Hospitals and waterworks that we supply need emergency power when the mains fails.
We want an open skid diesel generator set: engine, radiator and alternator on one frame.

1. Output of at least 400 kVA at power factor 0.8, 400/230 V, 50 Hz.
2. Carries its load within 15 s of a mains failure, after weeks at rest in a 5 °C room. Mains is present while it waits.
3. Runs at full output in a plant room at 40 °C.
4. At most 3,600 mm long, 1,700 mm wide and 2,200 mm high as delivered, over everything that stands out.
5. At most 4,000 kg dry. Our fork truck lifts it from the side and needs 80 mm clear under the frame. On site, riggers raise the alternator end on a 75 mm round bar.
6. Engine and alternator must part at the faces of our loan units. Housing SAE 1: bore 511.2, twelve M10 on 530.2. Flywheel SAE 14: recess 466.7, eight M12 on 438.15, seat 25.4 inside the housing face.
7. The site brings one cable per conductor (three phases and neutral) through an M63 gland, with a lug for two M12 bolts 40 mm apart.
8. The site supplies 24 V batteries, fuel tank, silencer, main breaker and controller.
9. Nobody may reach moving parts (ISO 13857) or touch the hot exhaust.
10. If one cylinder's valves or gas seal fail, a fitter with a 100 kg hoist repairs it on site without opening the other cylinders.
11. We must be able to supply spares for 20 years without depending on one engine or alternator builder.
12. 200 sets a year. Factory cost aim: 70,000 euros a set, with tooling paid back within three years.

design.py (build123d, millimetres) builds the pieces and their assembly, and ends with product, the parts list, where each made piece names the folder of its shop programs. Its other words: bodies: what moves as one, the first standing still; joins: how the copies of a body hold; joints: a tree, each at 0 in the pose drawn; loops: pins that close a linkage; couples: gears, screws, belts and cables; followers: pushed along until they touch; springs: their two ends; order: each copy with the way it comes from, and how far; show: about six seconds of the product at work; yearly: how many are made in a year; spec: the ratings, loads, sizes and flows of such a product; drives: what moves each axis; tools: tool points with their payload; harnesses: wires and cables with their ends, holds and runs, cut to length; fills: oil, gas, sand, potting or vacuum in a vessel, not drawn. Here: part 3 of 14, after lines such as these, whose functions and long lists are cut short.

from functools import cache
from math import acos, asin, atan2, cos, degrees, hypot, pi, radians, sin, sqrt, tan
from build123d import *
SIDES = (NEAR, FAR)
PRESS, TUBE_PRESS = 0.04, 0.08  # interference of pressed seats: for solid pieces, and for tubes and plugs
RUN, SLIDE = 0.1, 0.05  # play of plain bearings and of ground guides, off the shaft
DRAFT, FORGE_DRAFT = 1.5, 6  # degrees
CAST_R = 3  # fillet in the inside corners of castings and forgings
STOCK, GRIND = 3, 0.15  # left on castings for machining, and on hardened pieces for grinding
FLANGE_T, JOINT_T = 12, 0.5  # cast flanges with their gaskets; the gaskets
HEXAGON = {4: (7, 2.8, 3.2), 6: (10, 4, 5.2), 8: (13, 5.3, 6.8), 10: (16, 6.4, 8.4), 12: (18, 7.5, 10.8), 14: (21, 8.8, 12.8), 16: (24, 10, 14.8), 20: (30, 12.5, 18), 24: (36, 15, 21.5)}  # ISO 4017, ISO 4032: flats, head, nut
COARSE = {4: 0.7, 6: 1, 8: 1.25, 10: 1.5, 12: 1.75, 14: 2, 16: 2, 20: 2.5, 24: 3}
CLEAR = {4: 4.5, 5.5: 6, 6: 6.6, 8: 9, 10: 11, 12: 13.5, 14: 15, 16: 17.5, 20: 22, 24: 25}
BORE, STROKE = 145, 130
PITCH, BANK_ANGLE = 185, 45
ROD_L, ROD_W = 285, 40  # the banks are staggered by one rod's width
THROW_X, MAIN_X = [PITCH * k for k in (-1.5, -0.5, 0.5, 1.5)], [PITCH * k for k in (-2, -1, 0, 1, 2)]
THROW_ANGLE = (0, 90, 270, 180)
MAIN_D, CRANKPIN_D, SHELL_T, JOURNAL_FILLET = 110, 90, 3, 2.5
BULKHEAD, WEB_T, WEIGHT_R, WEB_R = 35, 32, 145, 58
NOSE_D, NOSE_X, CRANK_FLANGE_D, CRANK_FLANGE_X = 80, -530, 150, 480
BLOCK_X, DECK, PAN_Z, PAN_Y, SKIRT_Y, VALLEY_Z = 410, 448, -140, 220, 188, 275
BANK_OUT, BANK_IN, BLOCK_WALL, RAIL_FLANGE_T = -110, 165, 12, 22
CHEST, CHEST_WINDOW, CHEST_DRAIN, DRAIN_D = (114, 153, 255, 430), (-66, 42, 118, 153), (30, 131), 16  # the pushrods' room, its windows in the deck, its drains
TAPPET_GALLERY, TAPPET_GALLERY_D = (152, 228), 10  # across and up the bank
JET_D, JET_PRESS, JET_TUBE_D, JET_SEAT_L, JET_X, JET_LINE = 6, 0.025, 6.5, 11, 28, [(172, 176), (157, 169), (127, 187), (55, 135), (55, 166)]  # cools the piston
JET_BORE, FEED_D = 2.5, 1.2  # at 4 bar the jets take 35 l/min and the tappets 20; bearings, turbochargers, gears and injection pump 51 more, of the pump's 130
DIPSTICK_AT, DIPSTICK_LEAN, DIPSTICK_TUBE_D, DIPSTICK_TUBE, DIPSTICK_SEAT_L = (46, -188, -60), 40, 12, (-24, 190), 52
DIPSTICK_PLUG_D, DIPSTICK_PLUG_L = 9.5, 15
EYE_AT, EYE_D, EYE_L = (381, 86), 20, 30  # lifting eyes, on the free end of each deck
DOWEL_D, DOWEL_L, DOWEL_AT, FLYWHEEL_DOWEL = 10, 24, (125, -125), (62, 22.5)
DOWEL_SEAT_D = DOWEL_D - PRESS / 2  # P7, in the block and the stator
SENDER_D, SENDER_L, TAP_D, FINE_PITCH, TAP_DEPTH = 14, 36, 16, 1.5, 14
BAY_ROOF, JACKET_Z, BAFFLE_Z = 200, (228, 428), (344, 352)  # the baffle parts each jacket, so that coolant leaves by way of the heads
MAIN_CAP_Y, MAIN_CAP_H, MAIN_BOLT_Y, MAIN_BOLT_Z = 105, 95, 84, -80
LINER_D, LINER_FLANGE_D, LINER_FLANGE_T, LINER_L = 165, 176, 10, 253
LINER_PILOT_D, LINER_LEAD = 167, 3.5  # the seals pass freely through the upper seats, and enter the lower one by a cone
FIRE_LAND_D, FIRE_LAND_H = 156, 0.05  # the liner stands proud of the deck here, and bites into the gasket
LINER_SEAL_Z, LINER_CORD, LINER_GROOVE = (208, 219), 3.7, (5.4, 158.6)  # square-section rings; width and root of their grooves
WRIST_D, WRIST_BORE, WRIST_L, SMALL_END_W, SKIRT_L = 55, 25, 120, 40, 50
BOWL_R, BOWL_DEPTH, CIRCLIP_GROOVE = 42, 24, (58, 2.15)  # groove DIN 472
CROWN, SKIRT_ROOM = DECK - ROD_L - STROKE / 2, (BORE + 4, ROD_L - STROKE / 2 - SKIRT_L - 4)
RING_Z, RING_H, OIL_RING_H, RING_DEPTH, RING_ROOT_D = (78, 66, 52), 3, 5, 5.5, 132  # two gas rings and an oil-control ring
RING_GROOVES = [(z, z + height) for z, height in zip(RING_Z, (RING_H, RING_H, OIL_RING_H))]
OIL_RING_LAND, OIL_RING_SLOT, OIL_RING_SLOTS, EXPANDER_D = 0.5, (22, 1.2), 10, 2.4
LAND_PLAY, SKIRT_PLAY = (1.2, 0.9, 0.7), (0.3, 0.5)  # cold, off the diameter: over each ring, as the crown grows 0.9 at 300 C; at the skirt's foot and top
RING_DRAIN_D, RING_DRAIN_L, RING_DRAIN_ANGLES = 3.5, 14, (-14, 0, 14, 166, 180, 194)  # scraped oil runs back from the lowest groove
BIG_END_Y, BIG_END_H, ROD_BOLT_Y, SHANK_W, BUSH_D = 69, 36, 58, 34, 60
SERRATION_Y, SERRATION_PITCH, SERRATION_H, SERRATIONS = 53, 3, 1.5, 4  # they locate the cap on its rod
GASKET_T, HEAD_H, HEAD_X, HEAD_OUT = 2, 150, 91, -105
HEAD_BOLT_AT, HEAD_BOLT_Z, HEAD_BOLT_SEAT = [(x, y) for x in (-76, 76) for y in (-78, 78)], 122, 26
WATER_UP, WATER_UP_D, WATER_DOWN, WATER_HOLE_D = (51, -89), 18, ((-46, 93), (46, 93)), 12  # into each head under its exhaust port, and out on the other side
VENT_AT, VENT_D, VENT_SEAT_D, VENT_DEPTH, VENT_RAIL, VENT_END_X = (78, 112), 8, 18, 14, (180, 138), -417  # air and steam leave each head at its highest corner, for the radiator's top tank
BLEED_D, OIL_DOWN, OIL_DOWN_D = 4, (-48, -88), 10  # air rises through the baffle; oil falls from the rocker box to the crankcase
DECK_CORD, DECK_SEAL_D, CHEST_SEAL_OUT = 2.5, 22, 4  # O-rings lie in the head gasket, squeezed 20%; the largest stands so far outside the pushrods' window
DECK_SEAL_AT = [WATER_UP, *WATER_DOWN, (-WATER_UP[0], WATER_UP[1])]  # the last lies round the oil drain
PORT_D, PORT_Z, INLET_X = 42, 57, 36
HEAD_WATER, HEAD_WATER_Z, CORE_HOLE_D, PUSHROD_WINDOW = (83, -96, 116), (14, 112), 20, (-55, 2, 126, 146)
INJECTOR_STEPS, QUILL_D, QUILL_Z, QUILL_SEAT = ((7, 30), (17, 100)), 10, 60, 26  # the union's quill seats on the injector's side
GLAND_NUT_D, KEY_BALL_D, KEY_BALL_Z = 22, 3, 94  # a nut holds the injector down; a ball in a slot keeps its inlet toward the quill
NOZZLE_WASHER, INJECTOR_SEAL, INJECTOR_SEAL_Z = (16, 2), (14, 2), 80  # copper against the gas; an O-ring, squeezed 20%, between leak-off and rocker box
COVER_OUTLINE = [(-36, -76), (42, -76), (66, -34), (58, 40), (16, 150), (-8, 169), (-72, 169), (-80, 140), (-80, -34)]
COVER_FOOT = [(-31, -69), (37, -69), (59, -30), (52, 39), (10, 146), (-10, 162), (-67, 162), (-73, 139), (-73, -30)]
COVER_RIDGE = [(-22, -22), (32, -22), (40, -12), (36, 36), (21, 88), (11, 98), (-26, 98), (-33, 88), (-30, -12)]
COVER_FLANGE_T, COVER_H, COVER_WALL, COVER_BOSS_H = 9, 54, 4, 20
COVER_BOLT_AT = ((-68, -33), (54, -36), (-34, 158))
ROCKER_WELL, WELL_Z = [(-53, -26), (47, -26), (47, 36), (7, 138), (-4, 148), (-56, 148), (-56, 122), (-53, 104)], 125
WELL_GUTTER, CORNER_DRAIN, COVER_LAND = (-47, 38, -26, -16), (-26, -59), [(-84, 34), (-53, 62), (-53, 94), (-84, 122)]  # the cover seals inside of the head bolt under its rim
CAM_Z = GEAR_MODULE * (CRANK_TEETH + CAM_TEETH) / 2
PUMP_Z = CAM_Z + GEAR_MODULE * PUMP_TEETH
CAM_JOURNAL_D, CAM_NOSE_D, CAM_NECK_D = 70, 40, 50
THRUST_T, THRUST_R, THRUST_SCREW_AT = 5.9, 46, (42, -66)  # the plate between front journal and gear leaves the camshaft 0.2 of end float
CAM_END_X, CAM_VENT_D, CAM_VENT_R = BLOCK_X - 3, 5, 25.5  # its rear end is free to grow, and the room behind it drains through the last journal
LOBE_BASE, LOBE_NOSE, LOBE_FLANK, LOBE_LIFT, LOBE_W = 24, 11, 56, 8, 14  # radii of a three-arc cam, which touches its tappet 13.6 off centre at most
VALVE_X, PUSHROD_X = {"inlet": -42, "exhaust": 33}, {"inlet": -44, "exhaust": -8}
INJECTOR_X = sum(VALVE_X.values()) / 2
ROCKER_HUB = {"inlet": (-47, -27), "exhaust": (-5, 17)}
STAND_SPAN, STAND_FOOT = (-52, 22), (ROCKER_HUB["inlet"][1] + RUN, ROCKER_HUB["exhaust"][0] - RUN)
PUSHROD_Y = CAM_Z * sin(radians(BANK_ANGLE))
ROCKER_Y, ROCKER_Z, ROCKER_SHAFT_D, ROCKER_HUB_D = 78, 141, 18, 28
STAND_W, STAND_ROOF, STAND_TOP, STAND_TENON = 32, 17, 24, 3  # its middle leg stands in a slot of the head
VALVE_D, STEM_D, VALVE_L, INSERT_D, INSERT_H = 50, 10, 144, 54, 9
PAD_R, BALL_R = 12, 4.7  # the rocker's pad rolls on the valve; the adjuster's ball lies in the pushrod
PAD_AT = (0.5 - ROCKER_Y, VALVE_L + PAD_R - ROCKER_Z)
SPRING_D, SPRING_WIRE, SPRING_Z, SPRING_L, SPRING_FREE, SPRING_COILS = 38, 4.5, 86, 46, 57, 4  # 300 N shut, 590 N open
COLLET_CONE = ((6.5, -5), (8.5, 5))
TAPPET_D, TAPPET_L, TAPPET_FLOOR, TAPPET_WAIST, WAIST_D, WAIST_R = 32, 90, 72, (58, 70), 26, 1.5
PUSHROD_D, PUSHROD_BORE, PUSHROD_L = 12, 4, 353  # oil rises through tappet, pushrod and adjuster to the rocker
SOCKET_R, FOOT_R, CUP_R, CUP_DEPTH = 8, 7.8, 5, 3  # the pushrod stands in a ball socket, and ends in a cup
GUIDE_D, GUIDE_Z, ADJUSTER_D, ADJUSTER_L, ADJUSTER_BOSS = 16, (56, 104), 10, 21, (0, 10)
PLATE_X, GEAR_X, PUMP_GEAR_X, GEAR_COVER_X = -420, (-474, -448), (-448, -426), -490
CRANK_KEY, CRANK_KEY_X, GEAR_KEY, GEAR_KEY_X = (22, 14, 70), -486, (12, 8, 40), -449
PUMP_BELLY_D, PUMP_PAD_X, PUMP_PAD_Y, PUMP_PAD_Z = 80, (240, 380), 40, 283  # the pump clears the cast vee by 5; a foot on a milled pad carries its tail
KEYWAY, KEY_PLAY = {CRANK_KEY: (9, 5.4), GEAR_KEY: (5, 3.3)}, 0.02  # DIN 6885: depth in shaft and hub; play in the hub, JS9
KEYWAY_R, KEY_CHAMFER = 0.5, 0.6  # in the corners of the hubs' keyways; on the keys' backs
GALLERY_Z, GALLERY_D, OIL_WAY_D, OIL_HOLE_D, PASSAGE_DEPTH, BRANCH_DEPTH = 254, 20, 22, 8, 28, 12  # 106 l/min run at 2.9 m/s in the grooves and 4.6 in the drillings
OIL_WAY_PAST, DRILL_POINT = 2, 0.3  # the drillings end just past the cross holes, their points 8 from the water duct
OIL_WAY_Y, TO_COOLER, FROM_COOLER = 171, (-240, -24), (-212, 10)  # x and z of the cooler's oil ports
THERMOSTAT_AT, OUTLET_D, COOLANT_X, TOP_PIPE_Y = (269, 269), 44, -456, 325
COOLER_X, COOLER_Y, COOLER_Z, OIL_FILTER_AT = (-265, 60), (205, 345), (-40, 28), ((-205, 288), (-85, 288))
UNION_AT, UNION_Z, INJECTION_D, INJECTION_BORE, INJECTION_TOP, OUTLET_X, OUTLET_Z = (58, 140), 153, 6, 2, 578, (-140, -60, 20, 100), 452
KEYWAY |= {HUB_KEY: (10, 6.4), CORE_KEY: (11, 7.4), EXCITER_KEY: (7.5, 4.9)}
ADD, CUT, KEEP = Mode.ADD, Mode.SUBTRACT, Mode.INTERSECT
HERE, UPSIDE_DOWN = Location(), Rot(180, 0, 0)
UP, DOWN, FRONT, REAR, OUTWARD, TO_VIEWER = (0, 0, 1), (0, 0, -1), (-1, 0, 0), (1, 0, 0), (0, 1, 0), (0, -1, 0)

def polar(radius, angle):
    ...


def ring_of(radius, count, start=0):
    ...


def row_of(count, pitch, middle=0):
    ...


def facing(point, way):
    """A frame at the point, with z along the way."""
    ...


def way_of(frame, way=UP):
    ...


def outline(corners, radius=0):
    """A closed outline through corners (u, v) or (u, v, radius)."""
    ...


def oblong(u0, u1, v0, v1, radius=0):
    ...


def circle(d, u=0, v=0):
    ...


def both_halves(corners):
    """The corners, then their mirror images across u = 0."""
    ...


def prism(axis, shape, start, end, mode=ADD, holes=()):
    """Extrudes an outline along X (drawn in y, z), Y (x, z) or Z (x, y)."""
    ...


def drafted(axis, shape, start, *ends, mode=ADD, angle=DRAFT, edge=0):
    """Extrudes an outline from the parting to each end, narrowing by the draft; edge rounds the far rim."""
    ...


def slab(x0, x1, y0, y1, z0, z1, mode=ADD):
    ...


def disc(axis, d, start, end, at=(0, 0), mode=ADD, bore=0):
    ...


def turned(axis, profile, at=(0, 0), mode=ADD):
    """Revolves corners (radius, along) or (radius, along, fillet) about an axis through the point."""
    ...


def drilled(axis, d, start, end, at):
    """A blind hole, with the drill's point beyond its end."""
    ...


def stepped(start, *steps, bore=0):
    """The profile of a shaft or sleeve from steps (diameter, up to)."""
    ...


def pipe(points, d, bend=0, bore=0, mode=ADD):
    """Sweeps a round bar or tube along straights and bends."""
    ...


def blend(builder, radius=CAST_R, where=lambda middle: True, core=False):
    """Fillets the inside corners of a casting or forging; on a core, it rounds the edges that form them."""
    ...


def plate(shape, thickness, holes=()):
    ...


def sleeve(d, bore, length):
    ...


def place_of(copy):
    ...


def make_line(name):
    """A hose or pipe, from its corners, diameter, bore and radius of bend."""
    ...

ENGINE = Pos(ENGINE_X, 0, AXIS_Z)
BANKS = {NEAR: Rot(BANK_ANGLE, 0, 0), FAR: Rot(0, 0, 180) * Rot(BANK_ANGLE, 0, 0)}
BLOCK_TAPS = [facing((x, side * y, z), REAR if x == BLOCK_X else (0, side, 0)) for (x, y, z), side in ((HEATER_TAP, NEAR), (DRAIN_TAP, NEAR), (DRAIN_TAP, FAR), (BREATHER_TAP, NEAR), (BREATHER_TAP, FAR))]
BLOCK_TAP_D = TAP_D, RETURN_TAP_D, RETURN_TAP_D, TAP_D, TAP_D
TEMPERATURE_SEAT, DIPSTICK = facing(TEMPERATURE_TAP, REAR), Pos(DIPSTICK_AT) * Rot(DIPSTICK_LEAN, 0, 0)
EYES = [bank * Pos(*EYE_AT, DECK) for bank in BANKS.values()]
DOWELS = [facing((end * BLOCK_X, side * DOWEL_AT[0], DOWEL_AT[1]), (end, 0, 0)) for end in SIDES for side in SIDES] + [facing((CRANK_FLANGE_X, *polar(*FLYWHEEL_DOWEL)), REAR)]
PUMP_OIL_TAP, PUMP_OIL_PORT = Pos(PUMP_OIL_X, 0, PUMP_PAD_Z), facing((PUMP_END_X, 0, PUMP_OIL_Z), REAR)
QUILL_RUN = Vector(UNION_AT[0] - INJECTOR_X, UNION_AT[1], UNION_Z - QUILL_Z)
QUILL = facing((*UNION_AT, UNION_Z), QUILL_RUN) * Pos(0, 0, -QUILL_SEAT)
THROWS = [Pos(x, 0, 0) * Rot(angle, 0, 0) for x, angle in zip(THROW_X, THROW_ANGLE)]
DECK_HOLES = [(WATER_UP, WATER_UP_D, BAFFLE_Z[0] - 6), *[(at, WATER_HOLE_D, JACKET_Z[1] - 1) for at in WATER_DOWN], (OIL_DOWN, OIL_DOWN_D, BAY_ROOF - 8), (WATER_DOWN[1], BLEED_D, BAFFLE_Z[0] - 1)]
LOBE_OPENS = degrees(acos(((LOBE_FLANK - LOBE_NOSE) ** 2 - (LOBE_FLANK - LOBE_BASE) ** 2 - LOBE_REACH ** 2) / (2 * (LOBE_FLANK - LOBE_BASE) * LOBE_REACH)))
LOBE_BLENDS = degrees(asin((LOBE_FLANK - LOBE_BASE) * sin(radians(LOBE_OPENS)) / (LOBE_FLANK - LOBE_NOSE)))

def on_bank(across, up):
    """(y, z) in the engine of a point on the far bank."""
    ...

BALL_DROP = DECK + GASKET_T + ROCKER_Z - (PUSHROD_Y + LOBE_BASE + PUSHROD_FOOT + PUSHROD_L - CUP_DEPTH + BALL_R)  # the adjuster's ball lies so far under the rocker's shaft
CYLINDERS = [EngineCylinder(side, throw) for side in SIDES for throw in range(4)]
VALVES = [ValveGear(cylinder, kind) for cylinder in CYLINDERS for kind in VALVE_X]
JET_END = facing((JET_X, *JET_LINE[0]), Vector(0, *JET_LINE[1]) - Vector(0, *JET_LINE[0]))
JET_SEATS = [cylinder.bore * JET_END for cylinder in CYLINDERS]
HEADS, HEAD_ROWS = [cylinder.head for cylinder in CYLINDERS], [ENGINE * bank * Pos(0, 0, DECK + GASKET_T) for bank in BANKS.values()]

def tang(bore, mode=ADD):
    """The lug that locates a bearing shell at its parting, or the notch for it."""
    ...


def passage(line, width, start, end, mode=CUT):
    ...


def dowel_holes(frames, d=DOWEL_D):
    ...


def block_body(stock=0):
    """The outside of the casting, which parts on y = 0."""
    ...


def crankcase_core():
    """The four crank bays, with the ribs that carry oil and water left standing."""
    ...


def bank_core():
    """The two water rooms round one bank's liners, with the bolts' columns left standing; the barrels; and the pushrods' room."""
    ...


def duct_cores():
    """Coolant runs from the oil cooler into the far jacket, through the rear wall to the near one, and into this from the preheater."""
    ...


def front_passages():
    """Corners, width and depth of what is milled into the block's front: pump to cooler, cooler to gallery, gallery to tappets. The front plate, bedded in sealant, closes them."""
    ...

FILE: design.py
def block_oil_ways():
    disc("X", GALLERY_D, -BLOCK_X, BLOCK_X, (0, GALLERY_Z), CUT)
    with Locations(*[(x, 0) for x in MAIN_X]):
        disc("Z", OIL_HOLE_D, 0, GALLERY_Z, mode=CUT)
    for at in both_halves([on_bank(*TAPPET_GALLERY)]):
        disc("X", TAPPET_GALLERY_D, -BLOCK_X, MAIN_X[-1], at, CUT)
    for x, z in (TO_COOLER, FROM_COOLER):
        drilled("X", OIL_WAY_D, -BLOCK_X, x + OIL_WAY_PAST, (OIL_WAY_Y, z))
        drilled("Y", OIL_WAY_D - 1, COOLER_Y[0], OIL_WAY_Y + 1, (x, z))
    for line, width, depth in front_passages():
        passage(line, width, -BLOCK_X, depth - BLOCK_X)
    with Locations(PUMP_OIL_TAP):
        turned("Z", stepped(GALLERY_Z - PUMP_PAD_Z, (SENDER_D - FINE_PITCH, -TAP_DEPTH - 1), (SENDER_D, 0)), mode=CUT)
    with Locations(*JET_SEATS):
        disc("Z", JET_D, -6, 14, mode=CUT)


def liner_seats():
    """A cylinder's bores, from the skirt's room up to the deck."""
    lower = stepped(SKIRT_ROOM[1], (SKIRT_ROOM[0], DECK - LINER_L - 2), (LINER_D, JACKET_Z[0] - LINER_LEAD))
    return lower[:-1] + stepped(JACKET_Z[0], (LINER_PILOT_D, DECK - LINER_FLANGE_T), (LINER_FLANGE_D + 0.2, DECK + 1))[1:]


def make_block():
    body, crankcase, bank, ducts = block_body(), crankcase_core(), bank_core(), duct_cores()
    with BuildPart() as block:
        add(body)
        add([crankcase, ducts], mode=CUT)
        with Locations(*BANKS.values()):
            add(bank, mode=CUT)
        slab(-BLOCK_X, BLOCK_X, -MAIN_CAP_Y, MAIN_CAP_Y, PAN_Z, 0, CUT)
        slab(*PUMP_PAD_X, -PUMP_PAD_Y, PUMP_PAD_Y, PUMP_PAD_Z, PUMP_Z, CUT)
        disc("X", MAIN_D + 2 * SHELL_T, -BLOCK_X, BLOCK_X, mode=CUT)
        disc("X", CAM_JOURNAL_D, -BLOCK_X, BLOCK_X, (0, CAM_Z), CUT)
        with Locations(*[cylinder.bore for cylinder in CYLINDERS]):
            turned("Z", liner_seats(), mode=CUT)
            with Locations(*[(x, PUSHROD_Y) for x in PUSHROD_X.values()]):
                disc("Z", TAPPET_D, PUSHROD_Y + 10, CHEST[2] + 10, mode=CUT)
            for at, d, floor in DECK_HOLES:
                disc("Z", d, floor, DECK + 1, at, CUT)
            disc("Z", DRAIN_D, BAY_ROOF - 1, CHEST[2] + 10, CHEST_DRAIN, CUT)
        with Locations(*[(0, *at) for at in both_halves([THERMOSTAT_AT])]):
            disc("X", OUTLET_D, -BLOCK_X, 16 - BLOCK_X, mode=CUT)
        block_oil_ways()
        for screws in (MAIN_BOLTS, HEAD_BOLTS, SUMP_BOLTS, HOUSING_BOLTS, PLATE_BOLTS, LONG_COVER_BOLTS, OUTLET_BOLTS, BRACKET_BOLTS, COOLER_BOLTS, COOLER_THROUGH_BOLTS, THRUST_SCREWS, PUMP_FOOT_BOLTS, PIPE_STAY_BOLTS):
            screws.blind(block, ENGINE)
        CLIP_BOLTS.blind(block, ENGINE, BLOCK_CLIPS)
        with Locations(*[Pos(x, 0, 0) for x in MAIN_X if x]):
            tang(MAIN_D, CUT)
        for frames, d, depth in (*[([tap], d, 22) for tap, d in zip(BLOCK_TAPS, BLOCK_TAP_D)], ([TEMPERATURE_SEAT], SENDER_D, 18), (EYES, EYE_D, EYE_L + 5)):
            with Locations(*frames):
                disc("Z", d, -depth, 1, mode=CUT)
        with Locations(*EYES):
            disc("Z", EYE_D - COARSE[EYE_D], -EYE_L - 10, 0, mode=CUT)
        with Locations(DIPSTICK):
            disc("Z", DIPSTICK_TUBE_D, -30, 30, mode=CUT)
        dowel_holes(DOWELS[:4], DOWEL_SEAT_D)
    return block.part


def make_cooling_jet():
    tube = make_line("Cooling jet")
    with BuildPart() as jet:
        add(tube)
        with Locations(JET_END):  # ground for its press fit
            disc("Z", JET_TUBE_D + 1, 0, JET_SEAT_L, mode=CUT, bore=JET_D + JET_PRESS)
    return jet.part


def make_dipstick_tube():
    length = DIPSTICK_TUBE[1] - DIPSTICK_TUBE[0]
    with BuildPart() as tube:
        turned("Z", stepped(0, (DIPSTICK_TUBE_D + PRESS, DIPSTICK_SEAT_L), (DIPSTICK_TUBE_D + 1, length), bore=DIPSTICK_TUBE_D - 3))
        disc("Z", DIPSTICK_PLUG_D, length - DIPSTICK_PLUG_L - 3, length, mode=CUT)
    return tube.part


def make_dipstick():
    with BuildPart() as stick:
        turned("Z", stepped(-DIPSTICK_PLUG_L, (DIPSTICK_PLUG_D + TUBE_PRESS, 0), (16, 12)))
        disc("X", 38, -3, 3, (0, 28), bore=27)
        slab(-3, 3, -0.5, 0.5, -540, -15)
        with Locations(*[(0, 0, z) for z in (-440, -510)]):  # full and low
            slab(2, 3, -0.5, 0.5, -1, 1, CUT)
    return stick.part


def make_lifting_eye():
    with BuildPart() as eye:
        turned("Z", [(0, -EYE_L), (EYE_D / 2, -EYE_L), (EYE_D / 2, 0), (20, 0), (20, 8), (14, 14), (0, 14)])
        with Locations(facing((0, 0, 37), REAR)):
            Torus(28, 8)
    return eye.part


def make_dowel():
    with BuildPart() as pin:
        disc("Z", DOWEL_D + 0.015, -DOWEL_L / 2 - 2, DOWEL_L / 2 - 2)  # m6
        chamfer(pin.edges().filter_by(GeomType.CIRCLE), 0.8)
    return pin.part


def main_cap_casting():
    side, seat = MAIN_CAP_Y + STOCK, MAIN_BOLT_Z - STOCK
    with BuildPart() as casting:
        drafted("X", both_halves([(side, STOCK), (side, seat), (54, seat, 12), (36, -MAIN_CAP_H, 30)]), 0, -BULKHEAD / 2 - 2, BULKHEAD / 2 + 2)
        for hand in SIDES:
            drafted("X", circle(MAIN_D + 1), hand * (BULKHEAD / 2 + 2), 0, mode=CUT)
    return casting.part


def make_main_cap():
    casting = main_cap_casting()
    with BuildPart() as cap:
        add(casting)
        prism("X", both_halves([(MAIN_CAP_Y, 0), (MAIN_CAP_Y, MAIN_BOLT_Z), (MAIN_BOLT_Y - 25, MAIN_BOLT_Z), (MAIN_BOLT_Y - 25, -MAIN_CAP_H - 1)]), -BULKHEAD / 2, BULKHEAD / 2, KEEP)
        disc("X", MAIN_D + 2 * SHELL_T, -BULKHEAD, BULKHEAD, mode=CUT)
        with Locations(UPSIDE_DOWN):
            tang(MAIN_D, CUT)
        MAIN_BOLTS.clear(cap, place_of("Main cap-1"))
    return cap.part


def half_shell(bore, width):
    with BuildPart() as shell:
        disc("X", bore + 2 * SHELL_T, -width / 2, width / 2, bore=bore)
        split(bisect_by=Plane.XY)
        tang(bore)
    return shell.part


def oiled(plain):
    """A main bearing's upper shell, with its oil hole and groove. The lower one takes the firing load, and is plain."""
    with BuildPart() as shell:
        add(plain)
        disc("X", MAIN_D + SHELL_T, -OIL_HOLE_D / 2 - 1, OIL_HOLE_D / 2 + 1, mode=CUT)
        disc("Z", OIL_HOLE_D, 0, MAIN_D, mode=CUT)
    return shell.part


def make_main_shell():
    return oiled(make_lower_shell())


def make_lower_shell():
    return half_shell(MAIN_D, BULKHEAD)


def make_thrust_shell():
    return oiled(make_lower_thrust_shell())


def make_lower_thrust_shell():
    face, bore = PITCH / 2 - ROD_W - WEB_T - 2 * RUN, MAIN_D / 2
    with BuildPart() as shell:
        turned("X", [(r, x) for x, r in both_halves([(face - SHELL_T, bore), (face, bore + JOURNAL_FILLET), (face, 70), (BULKHEAD / 2, 70), (BULKHEAD / 2, bore + SHELL_T)])])
        split(bisect_by=Plane.XY)
    return shell.part


def make_rod_shell():
    return half_shell(CRANKPIN_D, ROD_W - 2 * JOURNAL_FILLET)


def web_outline():
    return [(WEB_R, STROKE / 2 + WEB_R, WEB_R - 4), (WEB_R + 12, 0, 15), (WEIGHT_R + 10, 0), (WEIGHT_R + 10, -WEIGHT_R - 5)]


def crank_profile(stock=0):
    """As turned about the main journals, from nose to flange."""
    main, side = (MAIN_D - RUN) / 2 + stock, ROD_W + RUN + WEB_T
    throws = [corner for x in THROW_X for corner in ((main, x - side, JOURNAL_FILLET), (WEIGHT_R, x - side), (WEIGHT_R, x + side), (main, x + side, JOURNAL_FILLET))]
    nose, flange = (NOSE_D - PRESS / 2) / 2 + stock, CRANK_FLANGE_D / 2 + stock
    return [(nose - 1, NOSE_X), (nose, NOSE_X + 1), (nose, GEAR_X[1]), (main, GEAR_X[1]), *throws, (main, BLOCK_X + 2, 2), (flange, BLOCK_X + 2), (flange, CRANK_FLANGE_X - 2), (flange - 1, CRANK_FLANGE_X)]


def crankpin_gap():
    """What is cut away about a crankpin."""
    return [(r, x, *more) for x, r, *more in both_halves([(ROD_W + RUN, WEIGHT_R + STROKE), (ROD_W + RUN, (CRANKPIN_D - RUN) / 2, JOURNAL_FILLET)])]


def crank_drilling(hand):
    """Oil from a main journal to a rod."""
    return [(hand * (PITCH / 2 + 3), 0, -MAIN_D / 2 - 7), (hand * (ROD_W / 2 - 3), 0, (STROKE + CRANKPIN_D) / 2 + 7)]


def cross_drillings():
    """Through each main journal, so that every rod is fed from the grooved upper shell all the way round."""
    ways = {(x + hand * PITCH / 2, angle % 180) for x, angle in zip(THROW_X, THROW_ANGLE) for hand in SIDES}
    return [Pos(x, 0, 0) * Rot(angle, 0, 0) * Pos(0, 0, MAIN_D / 2 + 1) for x, angle in sorted(ways)]


def make_crankshaft():
    with BuildPart() as crank:
        turned("X", [(0, NOSE_X), *crank_profile(), (0, CRANK_FLANGE_X)])
        with Locations(*THROWS):
            prism("X", circle(4 * WEIGHT_R), -PITCH / 2 + 10, PITCH / 2 - 10, CUT, [outline(both_halves(web_outline()))])
            turned("X", crankpin_gap(), (0, STROKE / 2), CUT)
            for hand in SIDES:
                pipe(crank_drilling(hand), OIL_HOLE_D, mode=CUT)
        with Locations(*cross_drillings()):
            disc("Z", OIL_HOLE_D - 2, -MAIN_D - 2, 0, mode=CUT)
        prism("Z", key_outline(CRANK_KEY, CRANK_KEY_X), NOSE_D / 2 - KEYWAY[CRANK_KEY][0], NOSE_D, CUT)
        FLYWHEEL_BOLTS.blind(crank, ENGINE)
        NOSE_BOLT.blind(crank, ENGINE)
        dowel_holes(DOWELS[4:])
    return crank.part


def keyway_section(key, bore):
    half = (key[0] + KEY_PLAY) / 2
    return outline(both_halves([(half, -half), (half, bore / 2 + KEYWAY[key][1], KEYWAY_R)]))


def keyway_in_bore(key, bore, start, end):
    prism("X", keyway_section(key, bore), start, end, CUT)


def key_outline(key, middle=0):
    width, _, length = key
    return oblong(middle - length / 2, middle + length / 2, -width / 2, width / 2, width / 2)


def parallel_key(key):
    with BuildPart() as bar:
        prism("Z", key_outline(key), 0, key[1])
        chamfer(bar.faces().sort_by(Axis.Z)[-1].edges(), KEY_CHAMFER)
    return bar.part


def make_crank_key():
    return parallel_key(CRANK_KEY)


def make_gear_key():
    return parallel_key(GEAR_KEY)


def forged_eye(d, at=(0, 0)):
    """Sinks a hole from both sides of a rod's forging."""
    for hand in SIDES:
        drafted("X", circle(d - 3, *at), hand * (ROD_W / 2 + 1.5), 0, mode=CUT, angle=FORGE_DRAFT + 1)


def rod_forging():
    face = ROD_W / 2 + 1.5
    with BuildPart() as forging:
        drafted("X", both_halves([(BIG_END_Y, -4, 5), (BIG_END_Y, BIG_END_H + 2, 12), (24, 72, 40)]), 0, -face, face, angle=FORGE_DRAFT)
        drafted("X", circle(BUSH_D + 25, 0, ROD_L), 0, -face, face, angle=FORGE_DRAFT)
        drafted("X", both_halves([(48, 44, 5), (28, 88, 60), (22, ROD_L - 24, 5)]), 0, -SHANK_W / 2, SHANK_W / 2, angle=FORGE_DRAFT)
        for hand in SIDES:  # the shank's H section
            drafted("X", oblong(-14, 14, 84, ROD_L - 55, 13), hand * SHANK_W / 2, hand * 5, mode=CUT, angle=FORGE_DRAFT + 2, edge=4)
        forged_eye(CRANKPIN_D + 2 * SHELL_T)
        forged_eye(BUSH_D, (0, ROD_L))
        blend(forging)
    return forging.part


def big_end_joint():
    """The serrated parting of rod and cap, from side to side."""
    return both_halves([(BORE, 0), *[(SERRATION_Y + k * SERRATION_PITCH / 2, SERRATION_H * (k % 2)) for k in range(2 * SERRATIONS, -1, -1)]])


def machine_big_end(turn):
    half, beyond = (ROD_W - RUN) / 2, DECK * way_of(turn)[2]
    prism("X", [*big_end_joint(), (-BORE, beyond), (BORE, beyond)], -half, half, KEEP)
    disc("X", CRANKPIN_D + 2 * SHELL_T, -half, half, mode=CUT)
    with Locations(turn):
        tang(CRANKPIN_D, CUT)


def make_rod():
    forging = rod_forging()
    with BuildPart() as rod:
        add(forging)
        machine_big_end(HERE)
        disc("X", BUSH_D, -ROD_W, ROD_W, (0, ROD_L), CUT)
        disc("Z", OIL_HOLE_D, ROD_L, ROD_L + BUSH_D, mode=CUT)  # catches oil for the wrist pin
        ROD_BOLTS.blind(rod, RODS[0], slice(2))
    return rod.part


def rod_cap_forging():
    face = ROD_W / 2 + 1.5
    with BuildPart() as forging:
        drafted("X", both_halves([(BIG_END_Y, 4, 5), (BIG_END_Y, -BIG_END_H - 4, 5), (47, -BIG_END_H - 4, 5), (24, -66, 34)]), 0, -face, face, angle=FORGE_DRAFT)
        forged_eye(CRANKPIN_D + 2 * SHELL_T)
    return forging.part


def make_rod_cap():
    forging = rod_cap_forging()
    with BuildPart() as cap:
        add(forging)
        machine_big_end(UPSIDE_DOWN)
        with GridLocations(0, 2 * (ROD_BOLT_Y + 5), 1, 2):  # seats of the bolts
            slab(-ROD_W, ROD_W, -16, 16, -BORE, -BIG_END_H, CUT)
        with GridLocations(0, 2 * ROD_BOLT_Y, 1, 2):
            disc("Z", ROD_BOLTS.d + 0.2, SERRATION_H, -BIG_END_H, mode=CUT)
    return cap.part


def make_rod_bush():
    with BuildPart() as bush:
        disc("X", BUSH_D, 1 - SMALL_END_W / 2, SMALL_END_W / 2 - 1, bore=WRIST_D)
        disc("Z", OIL_HOLE_D, 0, BUSH_D, mode=CUT)
    return bush.part


def piston_room():
    """What the punch leaves free under the crown, between and beside the pin bosses."""
    mouth, boss = -SKIRT_L - STOCK, SMALL_END_W / 2 + 5
    quarter = [(boss, 36, 6), (58, 36, 7.5), (24, 62, 40)]
    with BuildPart() as room:
        drafted("Z", circle(132), mouth, -39, angle=3, edge=3)
        drafted("Z", both_halves([*[(x, -y, r) for x, y, r in quarter[::-1]], *quarter]), mouth, CROWN - BOWL_DEPTH - 16, angle=2.5, edge=2)
    return room.part


def piston_bowl():
    return [(BOWL_R, CROWN), (BOWL_R, CROWN - BOWL_DEPTH, 10), (0, CROWN - BOWL_DEPTH)]


def ring_drains():
    return [Rot(0, 0, angle) * facing((0, RING_ROOT_D / 2, min(RING_Z) + OIL_RING_H / 2), OUTWARD) for angle in RING_DRAIN_ANGLES]


def piston_skirt():
    """From the foot up: parallel as far as the pin, then tapered. Its slight ovality is left off"""
    foot, top = [(BORE - play) / 2 for play in SKIRT_PLAY]
    return [(foot - 1, -SKIRT_L), (foot, 1 - SKIRT_L), (foot, 0), (top, min(RING_Z) + 1)]


def piston_lands():
    """From the crown down; each step lies in a ring's groove."""
    return [((BORE - play) / 2, z) for play, top, groove in zip(LAND_PLAY, (CROWN - 1, *RING_Z), RING_Z) for z in (top + 1, groove + RING_H - 1)]


def make_piston():
    room = piston_room()
    with BuildPart() as piston:
        turned("Z", [(0, -SKIRT_L), *piston_skirt(), *piston_lands()[::-1], *piston_bowl()])
        for groove in RING_GROOVES:
            disc("Z", BORE, *groove, mode=CUT, bore=RING_ROOT_D)
        add(room, mode=CUT)
        with Locations(*ring_drains()):
            disc("Z", RING_DRAIN_D, -RING_DRAIN_L, 1, mode=CUT)
        disc("X", WRIST_D, -BORE, BORE, mode=CUT)
        for hand in SIDES:
            disc("X", CIRCLIP_GROOVE[0], hand * (WRIST_L / 2 + RUN), hand * (WRIST_L / 2 + RUN + CIRCLIP_GROOVE[1]), mode=CUT)
    return piston.part


def make_piston_ring():
    with BuildPart() as ring:
        disc("Z", BORE - 0.04, 0, RING_H - RUN, bore=BORE - 2 * RING_DEPTH)
        slab(0, BORE, -0.3, 0.3, 0, RING_H, CUT)
    return ring.part


def cord_section(d, middle=(0, 0)):
    """Of a thin round cord or coil, with eight flats"""
    return [(middle[0] + u, middle[1] + v) for u, v in ring_of(d / 2 / cos(pi / 8), 8, 22.5)]


def make_oil_ring():
    """Two bevelled lands scrape the liner; the oil between them leaves by the slots. A coil spring lies behind them."""
    outer, inner, half, (slot_l, slot_h) = (BORE - 0.04) / 2, BORE / 2 - RING_DEPTH, (OIL_RING_H - RUN) / 2, OIL_RING_SLOT
    flank = [(inner, half), (outer - 0.8, half), (outer, half - 0.8), (outer, half - 0.8 - OIL_RING_LAND), (outer - 1.5, half - 0.8 - OIL_RING_LAND)]
    with BuildPart() as ring:
        turned("Z", [*[(r, half + z) for r, z in flank], *[(r, half - z) for r, z in flank[::-1]]])
        turned("Z", cord_section(EXPANDER_D, (inner + 0.6, half)))  # without its turns
        with PolarLocations(0, OIL_RING_SLOTS, 180 / OIL_RING_SLOTS):
            slab(inner - 4, outer, -slot_l / 2, slot_l / 2, half - slot_h / 2, half + slot_h / 2, CUT)
        slab(0, BORE, -0.3, 0.3, 0, OIL_RING_H, CUT)
    return ring.part


def make_wrist_pin():
    with BuildPart() as pin:
        disc("X", WRIST_D - SLIDE, -WRIST_L / 2, WRIST_L / 2, bore=WRIST_BORE)
        chamfer(pin.edges().filter_by(GeomType.CIRCLE), 0.5)
    return pin.part


def make_circlip():
    with BuildPart() as circlip:
        disc("Z", WRIST_D + 3, 0, 2, bore=WRIST_D - 7)
        slab(0, WRIST_D, -6, 6, 0, 2, CUT)
    return circlip.part


def liner_profile():
    """From the foot up to the flange: a lead-in, the lower seat, the wetted waist with its land in the baffle, the upper seat."""
    seat, pilot, waist = (LINER_D - SLIDE) / 2, (LINER_PILOT_D - SLIDE) / 2, LINER_D / 2 - 1.5
    waists = [corner for start, low, high in ((seat, JACKET_Z[0] + 6 - DECK, BAFFLE_Z[0] - DECK), (pilot, BAFFLE_Z[1] - DECK, -30)) for corner in ((start, low), (waist, low + 10), (waist, high - 10), (pilot, high))]
    return [(seat - 1, -LINER_L), (seat, 3 - LINER_L), *waists, (pilot, -LINER_FLANGE_T), (LINER_FLANGE_D / 2, -LINER_FLANGE_T)]


def liner_top():
    return [(FIRE_LAND_D / 2, FIRE_LAND_H), (FIRE_LAND_D / 2 + 1, 0), (LINER_FLANGE_D / 2, 0)]


def make_liner():
    width, root = LINER_GROOVE
    with BuildPart() as liner:
        turned("Z", [*liner_profile(), *liner_top()[::-1], (BORE / 2, FIRE_LAND_H), (BORE / 2, -LINER_L)])
        with Locations(*[(0, 0, z - DECK) for z in LINER_SEAL_Z]):
            disc("Z", LINER_D, -width / 2, width / 2, mode=CUT, bore=root)
    return liner.part


def make_liner_seal():
    with BuildPart() as ring:
        disc("Z", LINER_GROOVE[1] + 2 * LINER_CORD, -LINER_CORD / 2, LINER_CORD / 2, bore=LINER_GROOVE[1])
    return ring.part

def chest_seal_line(more=0):
    (x0, x1, y0, y1), out = CHEST_WINDOW, CHEST_SEAL_OUT + more
    return oblong(x0 - out, x1 + out, y0 - out, y1 + out, 12 + out)


def make_head_gasket():
    """The steel seals the gas, on the liner's fire land; each way for water and oil has an O-ring."""
    holes = [circle(BORE + 2), *[circle(18, *at) for at in HEAD_BOLT_AT], *[circle(DECK_SEAL_D + 2 * DECK_CORD, *at) for at in DECK_SEAL_AT], chest_seal_line(DECK_CORD / 2)]
    return plate(oblong(-HEAD_X, HEAD_X, HEAD_OUT - 3, BANK_IN, 14), GASKET_T, holes)


def make_deck_seal():
    with BuildPart() as ring:
        turned("Z", cord_section(DECK_CORD, ((DECK_SEAL_D + DECK_CORD) / 2, 0)))
    return ring.part


def make_chest_seal():
    line = chest_seal_line()
    with BuildPart() as ring:
        sweep(Plane(origin=line @ 0, x_dir=UP, z_dir=line % 0).location * Face(outline(cord_section(DECK_CORD))), line)
    return ring.part


def port_line(kind, beyond=1):
    x = VALVE_X[kind]
    onward = [(x, 45), (INLET_X, 110), (INLET_X, BANK_IN + beyond)] if kind == "inlet" else [(x, HEAD_OUT - beyond)]
    return [(x, 0, -beyond), (x, 0, PORT_Z), *[(*at, PORT_Z) for at in onward]]


def head_body():
    """The outside of the casting, which parts through the ports."""
    with BuildPart() as body:
        drafted("Z", oblong(-HEAD_X, HEAD_X, HEAD_OUT - STOCK - 1.5, BANK_IN + STOCK + 1.5, 18), PORT_Z, -STOCK, HEAD_BOLT_Z + 2)
        drafted("Z", outline([(x, min(y, BANK_IN + 2.5)) for x, y in COVER_OUTLINE], 10), HEAD_BOLT_Z, HEAD_H + STOCK)
        with Locations(Rot(0, 0, degrees(atan2(UNION_AT[1], UNION_AT[0])))):  # boss for the fuel union
            drafted("Z", oblong(90, 140, -15, 34, 10), HEAD_BOLT_Z, HEAD_H + STOCK)
        drafted("Z", outline(ROCKER_WELL, 8).offset_2d(-STOCK), HEAD_H + STOCK, WELL_Z + STOCK, mode=CUT, angle=2)
        blend(body)
    return body.part


def head_drains():
    """Two drillings, each from its mouth: from the joint up to the gutter behind the springs, and down into this from the cover's lowest corner."""
    mouth, gutter = Vector(*OIL_DOWN, 0), Vector(VALVE_X["inlet"], sum(WELL_GUTTER[2:]) / 2 - 2, SPRING_Z)
    return [(start, end, d) for start, end, d in ((mouth, gutter + (gutter - mouth) * 0.05, OIL_DOWN_D), (Vector(*CORNER_DRAIN, HEAD_H), mouth + (gutter - mouth) * 0.7, OIL_DOWN_D - 3))]


def head_core():
    """The water room of a head, round the ports, valves, bolts, drains and quill. It stands on the three water holes."""
    (right, outer, inner), (floor, roof) = HEAD_WATER, HEAD_WATER_Z
    bolt_x, bolt_y = HEAD_BOLT_AT[-1]
    half = [(bolt_x - 16, outer), (bolt_x - 16, 16 - bolt_y, 14), (right, 16 - bolt_y), (right, bolt_y - 16), (bolt_x - 16, bolt_y - 16, 14), (bolt_x - 16, inner)]
    with BuildPart() as core:
        prism("Z", outline(both_halves(half), 6), floor, roof, holes=[oblong(VALVE_X["inlet"] - 28, VALVE_X["exhaust"] + 28, -33, 29, 28)])
        blend(core, core=True)
        for hand in SIDES:  # water reaches in over the bridge between the valves
            prism("Z", oblong(INJECTOR_X - 8, INJECTOR_X + 8, hand * 15, hand * 48, 7), floor, PORT_Z - 12)
        prism("X", oblong(bolt_y + 20, inner, roof - 18, roof, CAST_R), bolt_x - 32, right)  # leads to the vent
        for kind in VALVE_X:
            pipe(port_line(kind), PORT_D + 13, 30, mode=CUT)
        for start, end, d in head_drains():
            pipe([start, end], d + 12, mode=CUT)
        with Locations(QUILL):
            disc("Z", QUILL_D + 12, -QUILL_RUN.length + QUILL_SEAT, 0, mode=CUT)
        disc("Z", 22, PORT_Z, roof, (sum(STAND_FOOT) / 2, ROCKER_Y), CUT)
        for boss in (oblong(-12, 24, PORT_Z + 8, roof + 10, 8), oblong(54, right, floor + 5, PORT_Z + 12, 8)):  # behind the exhaust's bolts
            prism("Y", boss, outer, HEAD_OUT + 26, CUT)
        with Locations(WATER_UP, *WATER_DOWN):
            disc("Z", CORE_HOLE_D, -STOCK - 1, floor + CAST_R + 1)
    return core.part


def make_seat_insert():
    mouth, throat = VALVE_D / 2 + 0.5, PORT_D / 2 + 1
    with BuildPart() as insert:
        turned("Z", [(mouth, 0), (mouth, 2.5), (throat, 2.5 + mouth - throat), (PORT_D / 2, INSERT_H), (INSERT_D / 2 - 0.5, INSERT_H), ((INSERT_D + TUBE_PRESS) / 2, INSERT_H - 1), ((INSERT_D + TUBE_PRESS) / 2, 0)])
    return insert.part


def stand_slot():
    return oblong(STAND_FOOT[0] - SLIDE, STAND_FOOT[1] + SLIDE, ROCKER_Y - STAND_W / 2 - 6, ROCKER_Y + STAND_W / 2 + 6, 5)


def make_head():
    body, core, ((nozzle, nozzle_z), (holder, holder_z)) = head_body(), head_core(), INJECTOR_STEPS
    with BuildPart() as head:
        add(body)
        slab(-BORE, BORE, HEAD_OUT, BANK_IN, 0, HEAD_H, KEEP)
        prism("Z", outline(ROCKER_WELL, 6), WELL_Z, HEAD_H, CUT)
        prism("Z", oblong(*PUSHROD_WINDOW, 9), 0, WELL_Z, CUT)
        prism("Z", stand_slot(), WELL_Z - STAND_TENON, WELL_Z, CUT)
        prism("Z", oblong(*WELL_GUTTER, 5), SPRING_Z, WELL_Z, CUT)
        for start, end, d in head_drains():
            pipe([start + (start - end) * 0.1, end], d, mode=CUT)
        turned("Z", stepped(HEAD_BOLT_Z - VENT_DEPTH, (VENT_D, HEAD_BOLT_Z), (VENT_SEAT_D, HEAD_H)), VENT_AT, CUT)
        add(core, mode=CUT)
        with Locations(*HEAD_BOLT_AT):
            disc("Z", HEAD_BOLT_SEAT, HEAD_BOLT_Z, HEAD_H, mode=CUT)
        for kind, x in VALVE_X.items():
            pipe(port_line(kind), PORT_D, 30, mode=CUT)
            disc("Z", INSERT_D, 0, INSERT_H, (x, 0), CUT)
            turned("Z", stepped(PORT_Z - 15, (GUIDE_D, SPRING_Z), (SPRING_D + 3, HEAD_H)), (x, 0), CUT)
        turned("Z", stepped(0, (nozzle + 0.2, nozzle_z), (holder + 0.2, holder_z - 3), (GLAND_NUT_D - FINE_PITCH, holder_z), (GLAND_NUT_D, WELL_Z)), (INJECTOR_X, 0), CUT)
        disc("Z", KEY_BALL_D + 0.2, KEY_BALL_Z - 4, holder_z, (INJECTOR_X, holder / 2), CUT)
        with Locations(QUILL):
            turned("Z", stepped(QUILL_SEAT - QUILL_RUN.length, (QUILL_D + 0.5, -TAP_DEPTH - 7), (SENDER_D - FINE_PITCH, -TAP_DEPTH - 3), (SENDER_D, 0), (28, QUILL_SEAT)), mode=CUT)
        HEAD_BOLTS.clear(head, HEADS[0])
        for screws in (COVER_BOLTS, STAND_SCREWS, INTAKE_BOLTS, EXHAUST_STUDS):
            screws.blind(head, HEADS[0])
    return head.part


def cover_body(foot=JOINT_T):
    with BuildPart() as body:
        loft([Pos(0, 0, z) * Face(outline(corners, 8).offset_2d(by)) for corners, by, z in ((COVER_FOOT, -0.1, COVER_FLANGE_T), (COVER_RIDGE, 2, COVER_H - 4), (COVER_RIDGE, -0.5, COVER_H - 1), (COVER_RIDGE, -4, COVER_H))], ruled=True)
        drafted("Z", outline(COVER_OUTLINE, 10), foot, COVER_FLANGE_T, angle=2, edge=1.5)
        with Locations(*COVER_BOLT_AT):
            drafted("Z", circle(19), foot, COVER_BOSS_H + 1, angle=2)
    return body.part


def cover_room(foot=0):
    mouth = outline(COVER_FOOT, 8).offset_2d(-COVER_WALL)
    with BuildPart() as room:
        loft([Pos(0, 0, z) * Face(wire) for wire, z in ((outline(COVER_FOOT, 8).offset_2d(0.4 - COVER_WALL), foot), (mouth, COVER_FLANGE_T - 2), (outline(COVER_RIDGE, 8).offset_2d(-4), COVER_H - COVER_WALL))], ruled=True)
        drafted("Z", outline(COVER_LAND, 6), COVER_H - 20, foot, mode=CUT, angle=2)
        with Locations(*COVER_BOLT_AT):
            drafted("Z", circle(22), COVER_H - 20, foot, mode=CUT, angle=2)
            drafted("Z", circle(7), foot, COVER_BOSS_H - 2, angle=2)
    return room.part


def make_rocker_cover():
    body, room = cover_body(), cover_room()
    with BuildPart() as cover:
        add(body)
        add(room, mode=CUT)
        with Locations(*COVER_BOLT_AT):
            disc("Z", 19, COVER_BOSS_H, COVER_H, mode=CUT)
        COVER_BOLTS.clear(cover, place_of("Rocker cover-1"))
    return cover.part


def make_cover_gasket():
    with BuildPart() as gasket:
        prism("Z", outline(COVER_OUTLINE, 10), 0, JOINT_T, holes=[outline(ROCKER_WELL, 6).offset_2d(1)])
        for x in VALVE_X.values():
            disc("Z", SPRING_D + 4, 0, JOINT_T, (x, 0), CUT)
        disc("Z", OIL_DOWN_D, 0, JOINT_T, CORNER_DRAIN, CUT)
        with Locations(*COVER_BOLT_AT):
            disc("Z", CLEAR[COVER_BOLTS.d], 0, JOINT_T, mode=CUT)
    return gasket.part


def make_injector():
    (nozzle, seat), (holder, holder_z), (root, cord) = *INJECTOR_STEPS, INJECTOR_SEAL
    with BuildPart() as injector:
        with Locations((INJECTOR_X, 0)):
            turned("Z", stepped(-1, (nozzle, seat + NOZZLE_WASHER[1]), (holder, holder_z + 3), (holder - 4, WELL_Z + 30)))
            disc("Z", NOZZLE_WASHER[0], seat, seat + NOZZLE_WASHER[1])
            disc("Z", holder + 1, *row_of(2, 1.35 * cord, INJECTOR_SEAL_Z), mode=CUT, bore=root)
            disc("Z", holder + 0.2, *row_of(2, cord, INJECTOR_SEAL_Z))  # the O-ring, as the head's bore squeezes it
            with Locations((0, holder / 2, KEY_BALL_Z)):
                Sphere(KEY_BALL_D / 2, rotation=(90, 0, 0))
            disc("Z", GLAND_NUT_D, holder_z + 3, WELL_Z + 4)  # the captive nut turns on the holder, and bears on its shoulder
            prism("Z", ring_of(11, 6, 30), WELL_Z + 4, WELL_Z + 24)
            disc("Z", 2, -1, QUILL_Z + 3, mode=CUT)  # needle and spring
        with Locations(QUILL * Pos(0, 0, QUILL_SEAT - QUILL_RUN.length)):
            turned("Z", [(0, 0), (0.8, 0), (0.8, 6), (2, 6), (QUILL_D / 2, 12), (QUILL_D / 2, 20), (0, 20)], mode=CUT)
    return injector.part


def valve_head():
    return [(VALVE_D / 2, 0), (VALVE_D / 2, 3), (VALVE_D / 2 - 4, 7)]


def valve_stem():
    stem, neck = (STEM_D - SLIDE) / 2, SPRING_Z + SPRING_L
    return [(stem, 17, 10), (stem, neck), (stem - 1, neck), (stem - 1, neck + 5), (stem, neck + 5), (stem, VALVE_L)]


def make_valve():
    with BuildPart() as valve:
        turned("Z", [(0, 0), *valve_head(), *valve_stem(), (0, VALVE_L)])
    return valve.part


def make_valve_guide():
    low, high = GUIDE_Z
    with BuildPart() as guide:
        turned("Z", [(STEM_D / 2, low), (GUIDE_D / 2 - 1, low), ((GUIDE_D + PRESS) / 2, low + 4), ((GUIDE_D + PRESS) / 2, high), (STEM_D / 2, high)])
    return guide.part


def retainer_profile():
    pilot = SPRING_D / 2 - SPRING_WIRE - 0.5
    return [(pilot, COLLET_CONE[0][1]), (pilot, 0), (SPRING_D / 2, 0), (SPRING_D / 2, 3), (12, COLLET_CONE[1][1])]


def make_retainer():
    with BuildPart() as retainer:
        turned("Z", [COLLET_CONE[0], *retainer_profile(), COLLET_CONE[1]])
    return retainer.part


def make_collet():
    stem = (STEM_D - SLIDE) / 2
    with BuildPart() as half:
        turned("Z", [(stem, -5), *COLLET_CONE, (stem - 1, 5), (stem - 1, 0), (stem, 0)])
        split(bisect_by=Plane.YZ.offset(0.3))
    return half.part


def make_valve_spring(lift=0):
    return sleeve(SPRING_D, SPRING_D - 2 * SPRING_WIRE, SPRING_L - lift)


def make_tappet():
    with BuildPart() as tappet:
        disc("Z", TAPPET_D - SLIDE, 0, TAPPET_L)
        chamfer(tappet.edges().filter_by(GeomType.CIRCLE), 0.5)
        turned("Z", [(TAPPET_D, TAPPET_WAIST[0]), *[(WAIST_D / 2, z, WAIST_R) for z in TAPPET_WAIST], (TAPPET_D, TAPPET_WAIST[1])], mode=CUT)
        turned("Z", [(0, TAPPET_FLOOR), (SOCKET_R, TAPPET_FLOOR, SOCKET_R), (SOCKET_R, TAPPET_L), (0, TAPPET_L)], mode=CUT)
        disc("Z", PUSHROD_BORE, TAPPET_WAIST[0], TAPPET_L, mode=CUT)
        disc("Y", FEED_D, 0, TAPPET_D, (0, sum(TAPPET_WAIST) / 2), CUT)  # meters the oil
    return tappet.part


def make_pushrod():
    with BuildPart() as pushrod:
        turned("Z", [(0, 0), (FOOT_R, 0, FOOT_R), (FOOT_R, PUSHROD_L), (0, PUSHROD_L)])
        with Locations((0, 0, PUSHROD_L - CUP_DEPTH + CUP_R)):
            Sphere(CUP_R, mode=CUT)
        disc("Z", PUSHROD_D - 2 * GRIND, 0, PUSHROD_L, mode=KEEP, bore=PUSHROD_BORE)  # ground straight
    return pushrod.part


def rocker_casting(kind):
    (left, right), valve, pushrod, tail, (nose, top) = ROCKER_HUB[kind], VALVE_X[kind], PUSHROD_X[kind], PUSHROD_Y - ROCKER_Y, PAD_AT
    with BuildPart() as pad:
        disc("X", 2 * PAD_R, valve - 6.5, valve + 6.5, PAD_AT)
        prism("X", oblong(nose - 8, nose + 8, 0, top - 2, 2), -HEAD_X, HEAD_X, KEEP)
    with BuildPart() as casting:
        prism("Z", [(valve - 6, nose), (valve + 6, nose), (right - 1, -27, 20), (right - 1, 22, 20), (pushrod + 6, tail), (pushrod - 6, tail), (left + 1, 22, 20), (left + 1, -27, 20)], -20, 20)
        prism("X", [(nose, 5), (-50, -2), (0, -12), (tail, 1), (tail, 9), (0, 13), (-50, 13), (nose, 12)], -HEAD_X, HEAD_X, KEEP)
        disc("X", ROCKER_HUB_D, left - 0.8, right + 0.8)
        disc("Z", ADJUSTER_D + 9, *ADJUSTER_BOSS, (pushrod, tail))
        add(pad)
    return casting.part


def rocker(kind):
    casting, (left, right) = rocker_casting(kind), ROCKER_HUB[kind]
    with BuildPart() as arm:
        add(casting)
        turned("X", stepped(left - 1, (32, left), (ROCKER_SHAFT_D, right), (32, right + 1)), mode=CUT)
        disc("Z", ADJUSTER_D, *ADJUSTER_BOSS, (PUSHROD_X[kind], PUSHROD_Y - ROCKER_Y), CUT)
    return arm.part


def make_adjuster():
    nut = BALL_DROP + ADJUSTER_BOSS[1]
    with BuildPart() as screw:
        turned("Z", [(0, -BALL_R), (BALL_R, -BALL_R, BALL_R), (BALL_R, 2), (ADJUSTER_D / 2, 2), (ADJUSTER_D / 2, ADJUSTER_L), (0, ADJUSTER_L)])
        prism("Z", ring_of(HEXAGON[ADJUSTER_D][0] / sqrt(3), 6), nut, nut + 5)  # its lock nut
        disc("Z", PUSHROD_BORE / 2, -BALL_R, ADJUSTER_L, mode=CUT)  # oil wells out here, and runs down the arm to hub and valve
        slab(-0.8, 0.8, -ADJUSTER_D, ADJUSTER_D, ADJUSTER_L - 2, ADJUSTER_L, CUT)
    return screw.part


def make_exhaust_rocker():
    return rocker("exhaust")


def make_inlet_rocker():
    return rocker("inlet")


def make_rocker_stand():
    with BuildPart() as stand:
        prism("X", oblong(-STAND_W / 2, STAND_W / 2, WELL_Z - STAND_TENON - ROCKER_Z, STAND_TOP), *STAND_SPAN, holes=[circle(ROCKER_SHAFT_D)])
        for (left, right), end, foot in zip(ROCKER_HUB.values(), STAND_SPAN, STAND_FOOT):
            slab(left - RUN, right + RUN, -STAND_W, STAND_W, -ROCKER_Z, STAND_ROOF, CUT)
            slab(end, foot, -STAND_W, STAND_W, -ROCKER_Z, WELL_Z - ROCKER_Z, CUT)
        STAND_SCREWS.clear(stand, place_of("Rocker stand-1"))
    return stand.part


def make_rocker_shaft():
    with BuildPart() as shaft:
        disc("X", ROCKER_SHAFT_D - SLIDE, *STAND_SPAN)
        chamfer(shaft.edges().filter_by(GeomType.CIRCLE), 0.5)
        STAND_SCREWS.clear(shaft, place_of("Rocker shaft-1"))
    return shaft.part


def lobe_outline():
    """Base circle, two flanks and the nose, which points along v."""
    def flank(angle):
        return Vector(polar(LOBE_BASE - LOBE_FLANK, 90 - LOBE_OPENS)) + Vector(polar(LOBE_FLANK, 90 - angle))

    right = [flank(angle) for angle in (LOBE_OPENS, (LOBE_OPENS + LOBE_BLENDS) / 2, LOBE_BLENDS)]
    left = [Vector(-p.X, p.Y) for p in right]
    return Wire([Edge.make_three_point_arc(*arc) for arc in (right, (right[2], (0, LOBE_BASE + LOBE_LIFT), left[2]), left[::-1], (left[0], (0, -LOBE_BASE), right[0]))])


def cam_profile(stock=0, lobe=42):
    """As turned, with a collar for each lobe; oil passes round each journal's groove to the main bearing."""
    journal, oil = CAM_JOURNAL_D - RUN + 2 * stock, OIL_HOLE_D / 2
    steps = [step for x in MAIN_X for step in ((42, x - 11), (journal, x - oil), (CAM_JOURNAL_D - OIL_HOLE_D, x + oil), (journal, x + 11))][1:-1]
    steps += [step for valve in VALVES for step in ((42, valve.lobe_x - LOBE_W / 2), (lobe, valve.lobe_x + LOBE_W / 2))] * (lobe > 42)
    return stepped(GEAR_X[0], (CAM_NOSE_D + PRESS + 2 * stock, PUMP_GEAR_X[1]), (CAM_NECK_D, PLATE_X + RUN), *sorted(steps, key=lambda step: step[1]), (journal, CAM_END_X))


def make_camshaft():
    with BuildPart() as shaft:
        turned("X", cam_profile())
        with Locations(*[Pos(valve.lobe_x, 0, 0) * Rot(valve.lobe_angle, 0, 0) for valve in VALVES]):
            prism("X", lobe_outline(), -LOBE_W / 2, LOBE_W / 2)
        prism("Z", key_outline(GEAR_KEY, GEAR_KEY_X), CAM_NOSE_D / 2 - KEYWAY[GEAR_KEY][0], CAM_NOSE_D, CUT)
        disc("X", CAM_VENT_D, MAIN_X[-1] - 11, CAM_END_X, (0, CAM_VENT_R), CUT)
    return shaft.part


def make_thrust_plate(thickness=THRUST_T):
    y, z = THRUST_SCREW_AT
    holes = [circle(CAM_NECK_D + 2), *[circle(CLEAR[THRUST_SCREWS.d], *at) for at in both_halves([THRUST_SCREW_AT])]]
    with BuildPart() as thrust:
        prism("X", both_halves([(y + 12, z - 11, 10), (THRUST_R - 4, THRUST_R, 36)]), -thickness / 2, thickness / 2, holes=holes)
    return thrust.part
